**Product:** the pin half of a single-pole, locking DC connector for solar strings, supplied with the contact that the installer fits to the cable.

**Who needs it and why**
- Installers join string cables on roofs and in fields, in gloves, with ordinary hand tools.
- A bad joint leaks, heats or pulls apart years later, so the result must not depend on skill.

**Volume and cost**
- 5 million a year
- Factory cost: 0.45 euro a set or less

**Cable**
- Solar cable to EN 50618, 4 and 6 mm², jackets 4.7 to 6.4 mm
- Terminated with open-barrel crimping pliers (IEC 60352-2)

**Must mate with the existing socket half** (depths from the plug face)
- Smooth round mouth, 9.7 to 9.8 mm, 5 mm deep, for its O-ring, with a lead-in of at most 0.5 mm
- Clear bore of at least 8.1 mm to 23 mm deep
- Round 4.0 mm pin on the axis, its metal starting 13.5 to 14.2 mm deep
- Two opposite latch openings, 6.4 x 2 mm at the face and at most 0.2 mm tighter inside, centres 13.6 mm apart; the hooks spring about 0.8 mm outward behind a face 6.4 mm deep
- Released only with the trade's two-prong tool

**Size**
- Connector body at most 21 mm across and 80 mm long as delivered, with the contact packed beside it

**Loads**
- The cable jacket holds against 80 N with at most 3 mm of movement, without help from the electrical joint.
- The fitted contact alone holds against 50 N.
- Anything the installer tightens survives 3.5 N m.

**Electrical and environment**
- 1,500 V DC, 16 kV impulse, to IEC 62852
- 53 A on 6 mm² cable in air at 85 °C, with no part above 115 °C
- Unmated: a 12 mm test finger touches no live metal
- Mated: IP68
- Outdoors, in sun and frost; rigid plastics to UL 94 V-0

## Design

**What the brief really asks**

The front of the connector is mostly given by the socket half. The freedom lies behind it, where three jobs compete for length: holding the contact, sealing the cable and taking its pull. The hard case is the jacket range. The same parts must let a 6.4 mm cable through and still grip one of 4.7 mm, and the installer should not have to judge how tight is tight enough.

**Layout from the plug face back**

The latch sets the diameter. Its openings reach 7.8 mm from the axis, the hooks need 0.8 mm beyond that, and a roof about 0.8 mm thick at its middle covers them. That gives a radius of 9.4 mm, or 18.8 mm across.

Behind the 23 mm bore come a room for the contact's springs, a narrow neck that traps the contact, a chamber for the crimp, and the cable seal.

A seal followed by a separate cable clamp is the obvious rear end. A clamp as long as the 14.3 mm seal would stretch the connector from 75.1 to 89.4 mm, past the limit. I make one length of rubber do both jobs.

**Closing on any jacket**

The simple gland squeezes a rubber ring endwise with a nut. The turning nut would wring the rubber, so it needs a washer between them. That saves no piece, and it gives the nut no fixed stop. In a closed bore, a rubber sleeve 14.3 mm long, 11.6 mm outside and 6.6 mm inside fills its room after about 0.4 mm of squeeze on a 6.4 mm jacket, but only after 2.7 mm on a 4.7 mm one.

Instead, a collet with eight fingers surrounds a silicone sleeve, and a cone in the nut bends the fingers inward. The cone closes 1 mm in radius for every 3 mm of travel. Three turns of 1.5 mm pitch therefore move the fingers in by 1.5 mm a side.

The open seal has a 6.6 mm bore and a 2.5 mm wall. With the nut home, the inner faces of the fingers stand 4.3 mm from the axis at the heels:
- On a 6.4 mm jacket, 1.1 mm is left for the rubber, a squeeze of 56%.
- On a 4.7 mm jacket, 1.95 mm is left, a squeeze of 22%.

The nut is meant to run to a solid shoulder on the housing, whatever the jacket. That is the installer's whole instruction, and the shoulder takes the surplus torque.

Water could also pass behind the seal. A ring tongue on the seal, 1.3 mm thick, is pressed into a 1.0 mm groove in the housing's end. Its 23% squeeze does not depend on the cable. Eight lugs on the same end face key the collet, so that it does not turn with the nut.

The thread is M16 x 1.5. The collet's ring is 14 mm across and would not pass through an M14 nut. M18 would leave 0.4 mm of wall in a nut flush with the body.

**A contact rolled from strip**

A turned pin is the alternative. Even 4.6 mm bar, just wide enough for the stop bead, takes 5.1 g of copper over 34.5 mm. A strip blank of 34.5 x 12.6 x 0.46 mm weighs 1.8 g. At 5 million a year and 0.45 euro a set, strip wins, and the crimp wings come from the same blank.

The rolled tube has 5.1 mm² of copper. The narrowest place is the open throat ahead of the crimp, with about 2.65 mm² over less than 3 mm. Adding length over area along the contact gives about 0.13 milliohm, so 53 A loses 53² x 0.00013 = 0.37 W in cold copper.

A moulded tip covers the tube's front edge. It gives the mate's socket a rounded lead-in, and the pin's mouth is swaged onto its stem.

**Click in, stay in**

Lances cut from the copper itself would save a piece, but they must lie flat to pass the neck, and soft copper would stay flat. I put four lances on a separate sleeve of 0.15 mm spring steel. Each is an arc of 13 mm radius, so flattening it strains the steel by 0.15 / (2 x 13.1) = 0.57%, which 301 strip springs back from if it yields above 0.0057 x 190,000 = 1,080 MPa. The drawing must name such a temper.

The neck is 4.2 mm in diameter. Behind it a 30 degree funnel leads the contact in. Once through, the lance ends stand about 0.4 mm a side beyond the neck's edge and face a square shoulder. A bead on the pin, 4.6 mm across, meets the funnel and stops the contact going further. Between the two stops it floats 0.4 to 0.5 mm, enough for the lances to click out.

**Pockets and windows without slides**

A solid barrel of this diameter would have a wall over 5 mm thick round the bore. I draw an unbroken inner sleeve, 12 mm across, and core out the barrel round it with pockets and two lengthwise channels. The pockets also give grip.

The latch windows run crosswise, parallel to the pockets, so the two mould halves form all of them. None opens into the bore, so water in a window stays outside the seal. Two end cores form the bores and the latch openings, which keeps the parting line off the O-ring's land and the tongue's groove.

**Materials and processes**

- Housing and nut: injection moulded in PA6-GF30 V0. The nut's threaded core unscrews. A laser marks the trade's sign against parting under load on the housing's two round pads, each 3.6 mm across.
- Collet: injection moulded in unfilled PA6 V0. Its finger roots stretch by about 3%, which is about where the glass-filled grade breaks.
- Seal: moulded silicone, parted on its collar, away from the sealing faces.
- Contact: blanked, pressed to a U, tinned and rolled shut. This asks for one thickness throughout, so the sleeve's seat and the bead are pressed shapes.
- Retaining sleeve: stamped, curled and welded.
- Tip: injection moulded in PA6 V0.

Nothing is bought finished. Cable, pliers, nut socket and release tool are the installer's.

**Order of assembly**

1. Push the seal's tongue into the housing's groove.
2. Push the collet over the seal and onto the lugs.
3. Run the nut on until its cone reaches the fingers, three turns short of the shoulder.
4. Separately, roll the pin shut round the tip's stem, slide the steel sleeve into its seat and weld its seam.
5. Pack the contact beside the housing.

On site the installer crimps, pushes the contact home until it clicks, tugs, and runs the nut to the shoulder.

**Check against the brief**

- **Size:** met; 18.8 mm across against 21, and 75.1 mm long against 80, with the nut loose.
- **Socket half:** met on nominal sizes only. The bore is 8.1 mm at its narrowest, the latch openings lose 0.1 mm to draft, the mouth has a 0.4 mm lead-in, and the pin's metal floats between 13.6 and 14.1 mm deep. The mouth tapers from 9.79 to 9.7 mm, so neither it nor the bore leaves room for moulding tolerance. The bore must be drawn wider and the mouth's draft cut.
- **Cable and crimp:** the open seal passes 6.4 mm and closes on 4.7 mm, but the full jacket range isn't shown. Crimp quality on 4 and 6 mm², and whether the nut reaches its shoulder on a 6.4 mm jacket, are to be tested. Rubber doesn't shrink, so the room for what the fingers displace must be worked out first, and the seal reshaped if it is too small.
- **80 N on the jacket:** to be tested. I estimate that a 9.5 mm seal would hold only about 60 N at 4.7 mm, and 80 N from about 5.2 mm up. More travel would help, but the collet's claws already come close to a 6.4 mm jacket. The seal is therefore 14.3 mm long, with fingers and nut to match, and at the same squeeze should hold about 60 x 14.3 / 9.5 = 90 N at 4.7 mm. That counts on straight fingers. They are held only at the root and the heel, 12.3 mm apart against 7.5 mm with the 9.5 mm seal, so under the same pressure they bow about (12.3 / 7.5)^4 = 7 times as far. This eases the rubber between, and the grip may still fall short of 80 N. The length also puts more rubber under the fingers on a 6.4 mm jacket, so the nut's reach to its shoulder has to be tested, as has the grip at 4.7 mm and, with the contact left out, the 3 mm limit on movement. If the grip falls short, the fingers must be stiffened.
- **50 N on the contact:** to be tested; the four lances are estimated to collapse above 100 N.
- **3.5 N m:** to be tested on damp and hot parts. The thread pulls with about 3.5 / (0.2 x 0.016) = 1,090 N. Over the 99 mm² of housing inside the thread at the shoulder, that is 11 MPa. The thread's notch, heat and creep aren't in that sum, and must be set against the grade's hot, damp strength.
- **Test finger:** met; the body of a 12 mm finger stops at the mouth. Its tapered end meets the plastic tip, which stands 2.1 mm ahead of the metal and leaves a ring gap of only about 2.2 mm.
- **Tool-only release:** to be tested with the trade's tool; the hooks lie under the roof and are reached through side windows of 5.2 x 3.2 mm, too small for a finger.
- **1,500 V and 16 kV:** to be tested; at least 1.8 mm of solid plastic surrounds live metal.
- **53 A and 115 °C:** to be tested.
- **IP68 and outdoor life:** to be tested.
- **Gloves and hand tools:** to be tried on the click, the tug and the nut.
- **V-0:** not shown; the chosen grades' ratings must hold at the thinnest walls, such as the collet's 0.65 mm finger roots.
- **Cost:** not costed; pieces and assembly must be priced at 5 million a year against 0.45 euro a set. The strip contact, the pockets and windows formed without slides and the shared seal and clamp serve it.

Three weak spots stay open. The contact's lock is permanent, so a damaged connector is cut off; the buyer has yet to agree to that. The housing is more than 5 mm thick at the neck's rear end, where the gate must pack it; if cut samples show voids, it must be cored out further. Nothing inside can quench an arc, so the pair must never be parted under load. An arc at 1,500 V burns the hand that draws it, so the housing must carry the trade's sign against parting under load, of which only the pads are modelled yet, and the instructions, still to be written, must have the string switched off and its current checked before the tool goes in.

design.py (build123d, millimetres) builds the pieces and their assembly, and ends with product, the parts list, where each made piece names the folder of its shop programs. Its other words: bodies: what moves as one, the first standing still; joins: how the copies of a body hold; joints: a tree, each at 0 in the pose drawn; after: joints that move first; loose: taken away before the rest moves; flexible: thin and springy; stops: copies that meet at the end of a range; followers: pushed along until they touch; order: each copy with the way it comes from, and how far; show: about six seconds of the product at work; stands: false if it is held, hung or bolted down; set: formed after fitting; comes_out: pulls right out; beside: lies by the product; bends: pressed aside as the other moves; limbs: a latch, tab or flap that bends as part of its piece; yearly: how many are made in a year; spec: the ratings, loads, sizes and flows of such a product; turn: leaves its place by turning; tools: tool points with their payload.

FILE: design.py
from math import copysign, cos, radians, sin, sqrt, tan

from build123d import *


# Every piece lies along X, with the plug face toward -X and the cable toward +X.
DRAFT, CORE_DRAFT = 1.5, 0.5
SHUT_DRAFT = 3  # flanks of the collet's gaps and keyways, along which steel shuts on steel

# Housing: plug face to the PV male sizes (4 mm system, rated to IEC 62852)
BODY_R, SLEEVE_R = 18.8 / 2, 12 / 2
MOUTH_R, MOUTH_DEPTH = 9.7 / 2, 5
BORE_R, BORE_DEPTH = 8.1 / 2, 23
SLOT_W, SLOT_H, SLOT_FLOOR = 6.4, 2, 5.8
WINDOW_X, WINDOW_L, WINDOW_LOW, WINDOW_H, WINDOW_R = 6.3, 5.2, 5.4, 3.2, 0.9
CATCH_R = 0.1  # leaves the mate's hook a catch 0.8 high

# Housing: barrel
WAIST_FROM, WAIST_TO, WAIST_R = 12, 37, 8.25
SLEEVE_L, HUB_X, HUB_R, SHOULDER_X, WEB = 35.2, 36.8, 7.4, 43.5, 2.8
CHANNEL_W, CHANNEL_L = 4.2, 36.4
POCKET_X, POCKET_L, POCKET_PITCH, POCKET_LIP, POCKET_R = 13, 4, 5.9, 1, 1.2
POCKET_LOWS = (4.3, 4.3, 4.3, 4.7)
RIM_R, WINDOW_RIM_R = 0.4, 0.35  # blunt the lips over pockets and windows, so that they fill
COLLAR_X, PAD_R, PAD_DEPTH = 39.4, 1.8, 0.25
FRONT_POCKET, COLLAR_POCKET = (3.2, 3.4, 4.2, 4.3), (COLLAR_X, 3.3, 2.3, 2.4)  # middle, width, lower edge, floor
DIMPLE_AT, DIMPLE_R = (-0.9, -9, -3.7), 1.6

# Housing: gland thread M16 x 1.5, and the rooms behind the plug face
THREAD_R, PITCH, THREAD_DEPTH, RUN_OUT = 16 / 2, 1.5, 0.85, 0.2
THREAD_TURNS, THREAD_PLAY = 6.5, 0.1  # play a side, off the housing's thread
CREST_R, HOUSING_L = THREAD_R - THREAD_PLAY, SHOULDER_X + THREAD_TURNS * PITCH
LANCE_ROOM_R, NECK_R, FUNNEL_L, CHAMBER_R = 2.7, 4.2 / 2, 3.7, 4.25
SEAT_R, SEAT_W, SEAT_DEPTH = 5.7, 1, 3  # ring groove for the seal's tongue
KEY_W, KEY_H = 1.6, 0.7  # lugs that keep the collet from turning

# Gland nut, three turns short of the shoulder
NUT_TURNS, NUT_L = 3, 27.1
NUT_X = SHOULDER_X + NUT_TURNS * PITCH
BAND_L, GRIP_L, TAIL_X, TAIL_R, END_R = 5.2, 20.1, 21.2, 8.2, 6.3
FLUTES, FLUTE_W, FLUTE_FLOOR, FLUTE_DEPTH = 12, 3.6, 1.4, 0.6
RIBS, RIB_L, RIB_W, RIB_R, RIB_RELIEF = 4, 6.3, 1.8, 7.4, 0.7  # evenly spaced
VEE_X, VEE_R, VEE_H, VEE_W = 20.8, 6.5, 2.6, 4.4
NUT_THREAD_X, NUT_THREAD_L = 0.8, 10
CONE_X, CONE_SLOPE, CONE_WALL, EXIT_R = 19, 1 / 3, 0.9, 4.4  # the three turns close the fingers 1.5 a side

# Collet and seal (60 Shore A) for solar cables of 4.7 to 6.4, which takes in 4 and 6 mm2 to EN 50618
RING_R, RING_BORE_R, RING_L, HINGE_TO, JAW_FROM = 7, 6.25, 1.5, 3.5, 4.3
FINGER_R, FINGERS, FINGER_GAP = 6.8, 8, 0.9
SEAL_BORE_R, SEAL_R, SEAL_L, SEAL_LEAD, SEAL_SNUG = 3.3, 5.8, 14.3, 0.3, 0.1
CLAW_R, CLAW_L, NOSE_R = 5.1, 0.9, 6.1  # the claws hold the seal's end in
TONGUE_W, TONGUE_TIP, TONGUE_L, TONGUE_LEAD = 1.3, 0.7, 2, 0.8
HEEL_X, COLLET_L = NUT_X + CONE_X - HOUSING_L, SEAL_L + CLAW_L

# Contact for 4 to 6 mm2; lengths run from the mouth of the pin
PIN_R, PIN_T, PIN_L, TUBE_L, SEAM = 4 / 2, 0.46, 34.5, 27.2, 0.06
SWAGE, SWAGE_L = 0.12, 0.8
THROAT_Z, THROAT_R, WING_X, WING_L, WING_SPLAY, WING_BEVEL = 0.1, 1, 30, 3.9, 12, 0.25
GROOVES, GROOVE_X, GROOVE_PITCH, GROOVE_W, GROOVE_DEPTH, GROOVE_RISE = 3, 31.1, 1, 0.25, 0.08, 1.8
BEAD_X, BEAD_L, BEAD_H = 24.6, 1.5, 0.3
CLIP_X, CLIP_L, CLIP_RAMP = 11.4, 6, 0.2
CLIP_T, CLIP_R, CLIP_PLAY = 0.15, 1.8, 0.05
# A lance is an arc that rolls down onto the pin in the neck: lying flat it is strained 0.57%, and the strip springs back from 0.7%.
LANCES, LANCE_X, LANCE_W, LANCE_GAP = 4, 0.6, 1.3, 0.18
LANCE_R, LANCE_ARC = 13, 17  # long and low, so that they take no set
LANCE_L = (LANCE_R + CLIP_T / 2) * radians(LANCE_ARC)
TIP_L, TIP_HOLE = 2.1, 1
STEM_L, STEM_GRIP = 4, 0.02

# Pushed home, the contact holds the housing's neck between its lances and its bead.
SEATED_X = 13.7  # setback of the pin's mouth in the PV male face
END_PLAY = 0.3  # lets the lances click at every tolerance
NECK_FROM, NECK_TO = SEATED_X + CLIP_X + LANCE_X + LANCE_L + END_PLAY, SEATED_X + BEAD_X - 0.7

BODY_PLACE = Location((0, 0, BODY_R), (-15, 0, 0))
NUT_PLACE = Location((NUT_X, 0, BODY_R), (54, 0, 0))
CONTACT_PLACE = Location((2.7, -20.8, 2.4), (-7, 0, 0))

UPWARD = (Align.CENTER, Align.MIN)
LANCE_ROLLS = [360 * (i + 0.5) / LANCES for i in range(LANCES)]


def lean(length):
    return length * tan(radians(CORE_DRAFT))


def waist_r(x):
    half = (WAIST_TO - WAIST_FROM) / 2
    return WAIST_R + (BODY_R - WAIST_R) * ((x - WAIST_FROM - half) / half) ** 2


def turned(*points):
    """A solid of revolution about X through (x, radius) points."""
    with BuildPart() as solid:
        with BuildSketch():
            Polygon(*points, align=None)
        revolve(axis=Axis.X)
    return solid.part


def drafted(sketch, depth, angle=DRAFT, tip=0):
    """The faces of a sketch extruded along its normal, narrowing by the draft angle; tip rounds their far ends."""
    plane = sketch.workplanes[0]
    prisms = [Solid.extrude(face, plane.z_dir * depth) for face in sketch.sketch.faces()]
    prisms = [prism.draft(prism.faces().filter_by(plane, reverse=True), plane, angle) for prism in prisms]
    return [prism.fillet(tip, prism.edges().group_by(Axis(plane.location))[-1]) if tip else prism for prism in prisms]


def front_core():
    """Sealing mouth, bore for the mate's nose, room for the lances, retaining neck, and the two latch slots."""
    with BuildSketch(Plane.YZ) as slots:
        with GridLocations(0, 2 * SLOT_FLOOR + SLOT_H, 1, 2):
            Rectangle(SLOT_W, SLOT_H)
    with BuildPart() as core:
        add(turned((0, 0), (0, MOUTH_R + 0.2), (0.4, MOUTH_R + lean(MOUTH_DEPTH)), (MOUTH_DEPTH, MOUTH_R),
                   (MOUTH_DEPTH, BORE_R + lean(BORE_DEPTH - MOUTH_DEPTH)), (BORE_DEPTH, BORE_R),
                   (BORE_DEPTH, LANCE_ROOM_R + 0.1), (NECK_FROM, LANCE_ROOM_R),
                   (NECK_FROM, NECK_R), (NECK_TO, NECK_R), (NECK_TO, 0)))
        add(drafted(slots, WINDOW_X + WINDOW_R, CORE_DRAFT))
    return core.part


def window_cores():
    """The cross windows in which the mate's hooks catch, and through which a tool reaches them."""
    with BuildSketch(Plane.XZ.offset(-BODY_R)) as windows:
        with Locations((WINDOW_X, WINDOW_LOW)):
            Rectangle(WINDOW_L, WINDOW_H, align=Align.MIN)
        catch = (WINDOW_X, WINDOW_LOW + WINDOW_H)
        fillet(windows.vertices().sort_by_distance(catch)[1:], WINDOW_R)
        fillet(windows.vertices().sort_by_distance(catch)[0], CATCH_R + lean(BODY_R))
        mirror(about=Plane.XZ)
    with BuildPart() as cores:
        add(drafted(windows, BODY_R, CORE_DRAFT))
        mirror(about=Plane.XZ)
    return cores.part


def rear_core():
    """Funnel, crimp chamber, and the ring groove for the seal."""
    floor, mouth, narrow = HOUSING_L - SEAT_DEPTH, SEAT_W / 2 + lean(SEAT_DEPTH), SEAT_W / 2 - lean(SEAT_DEPTH)
    return [turned((NECK_TO, 0), (NECK_TO, NECK_R), (NECK_TO + FUNNEL_L, CHAMBER_R), (HOUSING_L, CHAMBER_R + 0.1), (HOUSING_L, 0)),
            turned((floor, SEAT_R - narrow), (floor, SEAT_R + narrow), (HOUSING_L, SEAT_R + mouth), (HOUSING_L, SEAT_R - mouth))]


def gland_thread():
    # M16 x 1.5, with its play taken off every turn. The open turns are a helix, those under the nut plain
    with BuildPart() as groove:
        with BuildLine():
            Helix(PITCH, PITCH, CREST_R)
        with BuildSketch(Plane.XZ):
            with Locations((CREST_R + 0.05, 0)):
                Trapezoid(7 / 8 * PITCH + 0.06, THREAD_DEPTH + 0.05, 60, rotation=90, align=UPWARD)
        sweep(is_frenet=True)
    with BuildPart() as thread:
        add(turned((SHOULDER_X, 0), (SHOULDER_X, CREST_R), (NUT_X, CREST_R), (NUT_X, 0)))
        with Locations([Location((SHOULDER_X + RUN_OUT + i * PITCH, 0, 0), (0, 90, 0)) for i in range(NUT_TURNS + 1)]):
            add(groove.part, mode=Mode.SUBTRACT)
        add(turned((NUT_X, 0), (NUT_X, CREST_R), (HOUSING_L - 0.4, CREST_R), (HOUSING_L, CREST_R - 0.7), (HOUSING_L, 0)))
    return thread.part


def make_housing():
    flank = Plane.XZ.offset(-BODY_R)
    both_sides = (Rot(0, 0, 0), Rot(180, 0, 0))
    with BuildSketch(flank) as pockets:
        for i, low in enumerate(POCKET_LOWS):
            a = POCKET_X + i * POCKET_PITCH
            b = a + POCKET_L
            Polygon((a, low), (b, low), (b, waist_r(b) - POCKET_LIP), (a, waist_r(a) - POCKET_LIP), align=None)
        fillet(pockets.vertices().filter_by_position(Axis.Y, SLEEVE_R, BODY_R), 0.5)
        fillet(pockets.vertices().filter_by_position(Axis.Y, 0, SLEEVE_R), POCKET_R)
        mirror(about=Plane.XZ)
    with BuildSketch(Plane.YZ.offset(HOUSING_L)) as keys:
        with PolarLocations(RING_BORE_R, FINGERS, 180 / FINGERS):
            Rectangle(RING_R - RING_BORE_R - 0.05, KEY_W, align=(Align.MIN, Align.CENTER))
    with BuildSketch(flank) as channel:
        Rectangle(2 * CHANNEL_L, CHANNEL_W)
    with BuildPart() as housing:
        # Waisted barrel
        with BuildSketch() as outline:
            with BuildLine():
                waist = ThreePointArc((WAIST_FROM, BODY_R), ((WAIST_FROM + WAIST_TO) / 2, WAIST_R), (WAIST_TO, BODY_R))
                Polyline(waist @ 1, (SHOULDER_X, BODY_R), (SHOULDER_X, 0), (0, 0), (0, BODY_R), waist @ 0)
            make_face()
            corners = outline.vertices().group_by(Axis.Y)[-1].sort_by(Axis.X)
            fillet([corners[0], corners[-1]], 0.3)
        revolve(axis=Axis.X)
        # Grip pockets
        with Locations(*both_sides):
            add(drafted(pockets, BODY_R - WEB / 2), mode=Mode.SUBTRACT)
        for x, width, low, floor in (FRONT_POCKET, COLLAR_POCKET):
            with BuildSketch(flank, mode=Mode.PRIVATE) as pocket:
                with Locations((x, low)):
                    RectangleRounded(width, BODY_R, POCKET_R, align=UPWARD)
                mirror(about=Plane.XZ)
            with Locations(*both_sides):
                add(drafted(pocket, BODY_R - floor, tip=0.4), mode=Mode.SUBTRACT)
        fillet([edge for face in housing.faces() for rim in face.inner_wires() for edge in rim.edges()], RIM_R)
        # Side channels, round marking pads and the dimple on the rim
        with Locations(*both_sides):
            add(drafted(channel, BODY_R - WEB / 2), mode=Mode.SUBTRACT)
            with Locations(flank * Pos(COLLAR_X, 0)):
                Cone(PAD_R + 0.1, PAD_R, 2 * PAD_DEPTH, mode=Mode.SUBTRACT)
        with Locations(DIMPLE_AT):
            Sphere(DIMPLE_R, rotation=(0, 0, 180), mode=Mode.SUBTRACT)
        # Unbroken sleeve round the live parts
        add(turned((0, 0), (0, SLEEVE_R), (SLEEVE_L, SLEEVE_R), (HUB_X, HUB_R), (SHOULDER_X, HUB_R), (SHOULDER_X, 0)))
        # Latch windows
        add(window_cores(), mode=Mode.SUBTRACT)
        rims = ShapeList(edge for face in housing.faces() for rim in face.inner_wires() for edge in rim.edges())
        fillet(rims.filter_by_position(Axis.X, WINDOW_X, WINDOW_X + WINDOW_L), WINDOW_RIM_R)
        # Gland thread with the collet's lugs on its end, and the rooms inside
        add([gland_thread(), *drafted(keys, KEY_H)])
        add([front_core(), *rear_core()], mode=Mode.SUBTRACT)
    return housing.part


def cone(*radii, wall=0):
    """(x, radius) points on the nut's closing cone, or on a wall round it."""
    return [(CONE_X + (FINGER_R - r) / CONE_SLOPE, r + wall) for r in radii]


def nut_core():
    """Thread, closing cone and cable exit."""
    return turned((0, 0), (0, THREAD_R + 0.25), (NUT_THREAD_X, THREAD_R), (NUT_THREAD_L, THREAD_R),
                  (NUT_THREAD_L, THREAD_R - THREAD_DEPTH), *cone(RING_R, EXIT_R + 0.05), (NUT_L, EXIT_R), (NUT_L, 0))


def make_nut():
    with BuildSketch(Plane.YZ.offset(BAND_L)) as flutes:
        with PolarLocations(BODY_R - FLUTE_DEPTH, FLUTES):
            Polygon((0, FLUTE_FLOOR / 2), (0, -FLUTE_FLOOR / 2), (FLUTE_DEPTH, -FLUTE_W / 2), (FLUTE_DEPTH, FLUTE_W / 2), align=None)
    with BuildSketch(Plane.YZ.offset(VEE_X)) as notches:
        for step in range(1, FLUTES // RIBS):
            with PolarLocations(VEE_R, RIBS, step * 360 / FLUTES):
                Polygon((0, 0), (VEE_H, -VEE_W / 2), (VEE_H, VEE_W / 2), align=None)
    with BuildSketch(Plane.YZ.offset(VEE_X)) as reliefs:
        with PolarLocations(VEE_R, RIBS):
            Rectangle(VEE_H, RIB_W + 2 * RIB_RELIEF, align=(Align.MIN, Align.CENTER))
    with BuildSketch(Plane.YZ.offset(GRIP_L)) as ribs:
        with PolarLocations(RIB_R, RIBS):
            Rectangle(2, RIB_W, align=(Align.MAX, Align.CENTER))
    with BuildPart() as nut:
        add(turned((0, 0), (0, BODY_R), (GRIP_L, BODY_R - lean(GRIP_L)), (TAIL_X, TAIL_R), (NUT_L, END_R), (NUT_L, 0)))
        fillet(nut.edges().filter_by(GeomType.CIRCLE).sort_by(Axis.X)[1:], 0.7)
        # Flutes for the hand; notches and ribs for the torque socket
        for cut in (flutes, notches, reliefs):
            add(drafted(cut, NUT_L, -CORE_DRAFT), mode=Mode.SUBTRACT)
        # The notches start on a ramp, which keeps a wall over the cone
        add(turned((0, 0), *cone(FINGER_R, CLAW_R, wall=CONE_WALL), (NUT_L, 0)))
        add(drafted(ribs, RIB_L, tip=0.3))
        add(nut_core(), mode=Mode.SUBTRACT)
    return nut.part


def collet_core():
    return turned((0, 0), (0, RING_BORE_R), (HINGE_TO, RING_BORE_R - 0.05), (JAW_FROM, SEAL_R + 0.05), (SEAL_L, SEAL_R),
                  (SEAL_L, CLAW_R + 0.05), (COLLET_L, CLAW_R), (COLLET_L, 0))


def keyways():
    with BuildSketch(Plane.YZ) as notches:
        with PolarLocations(FINGER_R, FINGERS, 180 / FINGERS):
            Rectangle(2, KEY_W + 0.2)
    return drafted(notches, KEY_H + 0.1, SHUT_DRAFT)


def finger_gaps():
    with BuildSketch(Plane.YZ.offset(RING_L)) as gaps:
        with PolarLocations(SEAL_R, FINGERS):
            Rectangle(3, FINGER_GAP)
    return drafted(gaps, COLLET_L, -SHUT_DRAFT)


def make_collet():
    """Each finger bends in its thin root, so that its thick jaw presses the seal over a length."""
    with BuildPart() as collet:
        add(turned((0, 0), (0, RING_R + lean(RING_L)), (RING_L, RING_R), (RING_L + 0.3, FINGER_R + 0.08),
                   (HEEL_X, FINGER_R), (COLLET_L, NOSE_R), (COLLET_L, 0)))
        add([collet_core(), *keyways()], mode=Mode.SUBTRACT)
        add(finger_gaps(), mode=Mode.SUBTRACT)
    return collet.part


def seal_core():
    return turned((0, 0), (0, SEAL_BORE_R), (SEAL_L - SEAL_LEAD, SEAL_BORE_R), (SEAL_L, SEAL_BORE_R + SEAL_LEAD), (SEAL_L, 0))


def make_seal():
    """Drawn free: its tongue is squeezed 23% between the walls of the housing's groove, and its collar holds the collet."""
    collar = RING_BORE_R + SEAL_SNUG
    tongue = [(-TONGUE_L, TONGUE_TIP / 2), (TONGUE_LEAD - TONGUE_L, TONGUE_W / 2), (0, TONGUE_W / 2)]
    with BuildPart() as seal:
        add(turned((0, 0), (0, collar), (RING_L, collar), (JAW_FROM, SEAL_R), (SEAL_L, SEAL_R), (SEAL_L, 0)))
        add(turned(*[(x, SEAT_R + half) for x, half in tongue], *[(x, SEAT_R - half) for x, half in reversed(tongue)]))
        add(seal_core(), mode=Mode.SUBTRACT)
    return seal.part


def pin_outline(under=0, swage=SWAGE, end=TUBE_L + THROAT_R):
    """Half the pin's outline, or what lies a depth under it: swaged mouth, seat for the retaining sleeve, and stop bead."""
    r, seat, a, b = PIN_R - under, CLIP_R - under, CLIP_X - CLIP_PLAY, CLIP_X + CLIP_L + CLIP_PLAY
    with BuildSketch() as outline:
        with BuildLine():
            bead = ThreePointArc((BEAD_X - BEAD_L / 2, r), (BEAD_X, r + BEAD_H), (BEAD_X + BEAD_L / 2, r))
            Polyline(bead @ 1, (end, r), (end, 0), (0, 0), (0, r - swage), (SWAGE_L, r),
                     (a - CLIP_RAMP, r), (a, seat), (b, seat), (b + CLIP_RAMP, r), bead @ 0)
        make_face()
    return outline.sketch


def u_section(radius, wing, width):
    """A band along the crimp barrel's U."""
    with BuildSketch() as band:
        with BuildLine():
            bottom = CenterArc((0, 0), radius, 180 + WING_SPLAY, 180 - 2 * WING_SPLAY)
            PolarLine(bottom @ 0, wing, 90 + WING_SPLAY)
            PolarLine(bottom @ 1, wing, 90 - WING_SPLAY)
        trace(line_width=width)
    return band.sketch


def grooves():
    """Ridges that sink the grooves which key the strands."""
    with BuildPart() as ridges:
        with BuildSketch(*[Plane.YZ.offset(GROOVE_X + i * GROOVE_PITCH) for i in range(GROOVES)]):
            add(u_section(PIN_R - PIN_T, GROOVE_RISE, 2 * GROOVE_DEPTH))
        extrude(amount=GROOVE_W)
    return ridges.part


def make_pin():
    with BuildPart() as pin:
        # Rolled tube with its seam on top
        with BuildSketch():
            add(pin_outline())
            add(pin_outline(PIN_T), mode=Mode.SUBTRACT)
        revolve(axis=Axis.X)
        with Locations((0, 0, PIN_R)):
            Box(2 * WING_X, SEAM, PIN_R, mode=Mode.SUBTRACT)
        # Open crimp barrel, its wings bevelled to curl in the die
        with BuildSketch(Plane.YZ.offset(TUBE_L + THROAT_R)) as barrel:
            add(u_section(PIN_R - PIN_T / 2, WING_L, PIN_T))
            corners = barrel.vertices().sort_by(Axis.X)
            chamfer([corners[0], corners[-1]], WING_BEVEL)
        extrude(amount=PIN_L - TUBE_L - THROAT_R)
        with BuildSketch(Plane.XZ):
            with Locations((TUBE_L, THROAT_Z)):
                RectangleRounded(WING_X - TUBE_L, 2 * WING_L, THROAT_R, align=Align.MIN)
        extrude(amount=WING_L, both=True, mode=Mode.SUBTRACT)
        add(grooves(), mode=Mode.SUBTRACT)
    return pin.part


def lance_window():
    """What is cut out of the sleeve for the lance on top."""
    with BuildPart() as window:
        with Locations((LANCE_X, 0, 0)):
            Box(LANCE_L + LANCE_GAP, LANCE_W + 2 * LANCE_GAP, 1, align=(Align.MIN, Align.CENTER, Align.CENTER))
    return window.part


def lance():
    """A lance, its underside leaving z = 0 at the root."""
    with BuildPart() as leaf:
        with BuildSketch(Plane.YZ.offset(LANCE_X)):
            Rectangle(LANCE_W, CLIP_T, align=UPWARD)
        revolve(axis=Axis((LANCE_X, 0, CLIP_T + LANCE_R), (0, -1, 0)), revolution_arc=LANCE_ARC)
    return leaf.part


def make_clip():
    # The retaining sleeve's seam lies opposite the pin's, and is laser-welded in the seat
    with BuildPart() as clip:
        add(turned((0, CLIP_R), (0, CLIP_R + CLIP_T), (CLIP_L, CLIP_R + CLIP_T), (CLIP_L, CLIP_R)))
        with Locations([Rot(roll, 0, 0) * Pos(0, 0, CLIP_R) for roll in LANCE_ROLLS]):
            add(lance_window(), mode=Mode.SUBTRACT)
            add(lance())
    return clip.part


def tip_core():
    return turned((-TIP_L, 0), (-TIP_L, TIP_HOLE / 2), (STEM_L, TIP_HOLE / 2 + lean(TIP_L + STEM_L)), (STEM_L, 0))


def make_tip():
    head, stem = PIN_R - SWAGE, PIN_R - PIN_T + STEM_GRIP
    with BuildPart() as tip:
        add(turned((-TIP_L, 0), (-TIP_L, head - 0.05), (0, head), (0, stem - SWAGE), (SWAGE_L, stem),
                   (STEM_L - 1, stem - 0.02), (STEM_L, stem - 0.25), (STEM_L, 0)))
        fillet(tip.edges().sort_by(Axis.X)[0], 0.9)
        add(tip_core(), mode=Mode.SUBTRACT)
    return tip.part


if __name__ == "__main__":
    assembly = Compound(children=[
        BODY_PLACE * make_housing(),  # Housing-1
        BODY_PLACE * Pos(HOUSING_L, 0, 0) * make_seal(),  # Cable seal-1
        BODY_PLACE * Pos(HOUSING_L, 0, 0) * make_collet(),  # Collet-1
        NUT_PLACE * make_nut(),  # Gland nut-1
        CONTACT_PLACE * make_pin(),  # Pin contact-1
        CONTACT_PLACE * Pos(CLIP_X, 0, 0) * make_clip(),  # Retaining sleeve-1
        CONTACT_PLACE * make_tip(),  # Insulating tip-1
    ])


def finger(i):
    """A finger of the collet, which the nut's cone bends inward about its root."""
    a, r = radians(360 * (i + 0.5) / FINGERS), (RING_BORE_R + FINGER_R) / 2
    y, z, gap = r * cos(a), r * sin(a), r / sqrt(2)
    spans = [sorted(copysign(edge, v) for edge in ((SEAL_R / sqrt(2), RING_R) if abs(v) > gap else (0, gap))) for v in (y, z)]
    root = Axis((HOUSING_L + RING_L, y, z), (0, sin(a), -cos(a))).located(BODY_PLACE)
    return {"name": f"finger {i + 1}", "of": "Collet-1", "box": list(zip((RING_L + 0.1, COLLET_L + 1), *spans)),
            "at": root.position, "axis": root.direction, "range": [0, 8]}


HOUSING_THREAD = {"male": True, "d": 2 * THREAD_R, "pitch": PITCH, "from": [NUT_X, 0, 0], "to": [HOUSING_L, 0, 0]}  # nominal size
NUT_THREAD = {"male": False, "d": 2 * THREAD_R, "pitch": PITCH, "from": [NUT_THREAD_X, 0, 0], "to": [NUT_THREAD_L, 0, 0]}
NUT_TIGHT, NUT_OFF = 360 * NUT_TURNS, 360 * (NUT_TURNS - THREAD_TURNS) - 90
BEHIND_NUT, HOME = HOUSING_L + NUT_L + 1, SEATED_X - CONTACT_PLACE.position.X
CONTACT = ["Pin contact-1", "Retaining sleeve-1", "Insulating tip-1"]
COLLET_FINGERS = [finger(i) for i in range(FINGERS)]

product = {
    "name": "Male PV cable connector with crimp contact",
    "yearly": 5000000,
    "pieces": {
        "Housing": {"folder": "housing", "material": "PA6-GF30 V0", "finish": "black plastic", "threads": [HOUSING_THREAD]},
        "Gland nut": {"folder": "nut", "material": "PA6-GF30 V0", "finish": "black plastic", "threads": [NUT_THREAD]},
        "Collet": {"folder": "collet", "material": "PA6 V0", "finish": "black plastic"},
        "Cable seal": {"folder": "seal", "material": "silicone", "finish": "red rubber"},
        "Pin contact": {"folder": "pin", "material": "copper ETP", "finish": "tin", "set": True},
        "Retaining sleeve": {"folder": "clip", "material": "stainless spring steel 301", "finish": "stainless steel", "flexible": True, "set": True},
        "Insulating tip": {"folder": "tip", "material": "PA6 V0", "finish": "black plastic"},
    },
    "bodies": {"housing": ["Housing-1", "Cable seal-1", "Collet-1"], "nut": ["Gland nut-1"], "contact": CONTACT},
    # The sleeve is closed to a hoop between the two shoulders of its seat; the pin is rolled shut round the tip's stem
    "joins": [["Retaining sleeve-1", "Pin contact-1", "crimp"], ["Pin contact-1", "Insulating tip-1", "crimp"]],
    "joints": [
        {"name": "tighten", "type": "screw", "on": "housing", "moves": "nut", "at": NUT_PLACE.position, "axis": [-1, 0, 0],
         "pitch": PITCH, "range": [NUT_OFF, NUT_TIGHT], "comes_out": True},
        # The contact has no guide: it lies loose until it is crimped to a cable, carried behind the nut by hand and pushed home.
        {"name": "insert", "type": "turn-slide", "on": "housing", "moves": "contact", "at": (CONTACT_PLACE.position + BODY_PLACE.position) / 2,
         "axis": [1, 0, 0], "range": {"slide": [0, BEHIND_NUT], "turn": [-180, 0]}, "after": {"insert.slide": BEHIND_NUT}, "loose": True},
    ],
    # The nut is run to the shoulder on every cable, and the shoulder takes the rest of the torque
    "stops": [{"joint": "tighten", "at": NUT_TIGHT, "between": ["Gland nut-1", "Housing-1"]}],
    "limbs": COLLET_FINGERS,  # they squeeze the seal onto the cable
    "followers": [{"joint": f["name"], "between": [f["name"], "Gland nut-1"], "toward": -1} for f in COLLET_FINGERS],
    "bends": [["Retaining sleeve-1", "Housing-1"]],
    "order": [
        {"put": ["Housing-1"]},
        {"put": ["Cable seal-1"], "from": [1, 0, 0], "travel": 15},
        {"put": ["Collet-1"], "from": [1, 0, 0], "travel": 20},
        {"put": ["Gland nut-1"], "from": [1, 0, 0], "travel": 25},
        {"group": "contact", "steps": [
            {"put": ["Insulating tip-1"]},
            {"put": ["Pin contact-1"], "from": [0, 0, -1], "travel": 10},
            {"put": ["Retaining sleeve-1"], "from": [-1, 0, 0], "travel": 24}]},
        {"put": ["@contact"], "from": [0, 0, 1], "travel": 25},
    ],
    "show": [{"move": {"insert.slide": BEHIND_NUT}, "seconds": 1}, {"move": {"insert.turn": -180}, "seconds": 0.8},
             {"move": {"insert.slide": HOME}, "seconds": 1.7}, {"move": {"tighten": NUT_TIGHT}, "seconds": 2.5}],
    "stands": False,  # it hangs on its cable
    "beside": CONTACT,
    # Ratings of a mated pair on 6 mm2 cable, parted with a tool on the mate's hooks; unmated it is IP2X
    "spec": {"mates": [["Housing-1", "PV male", BODY_PLACE.position, [-1, 0, 0]]],
             "swap": {"pull": [1, 0, 0], "grip": "Housing-1", "live": False, "tools": True},
             "volts": 1500, "amps": 53, "hz": 0, "ka": 0.45, "bil_kv": 16, "watts_lost": 0.56, "cooling": "AN", "ip": 68, "grams": 17,
             "loads": [{"joint": "tighten", "newton_metres": 3.5}]},
}
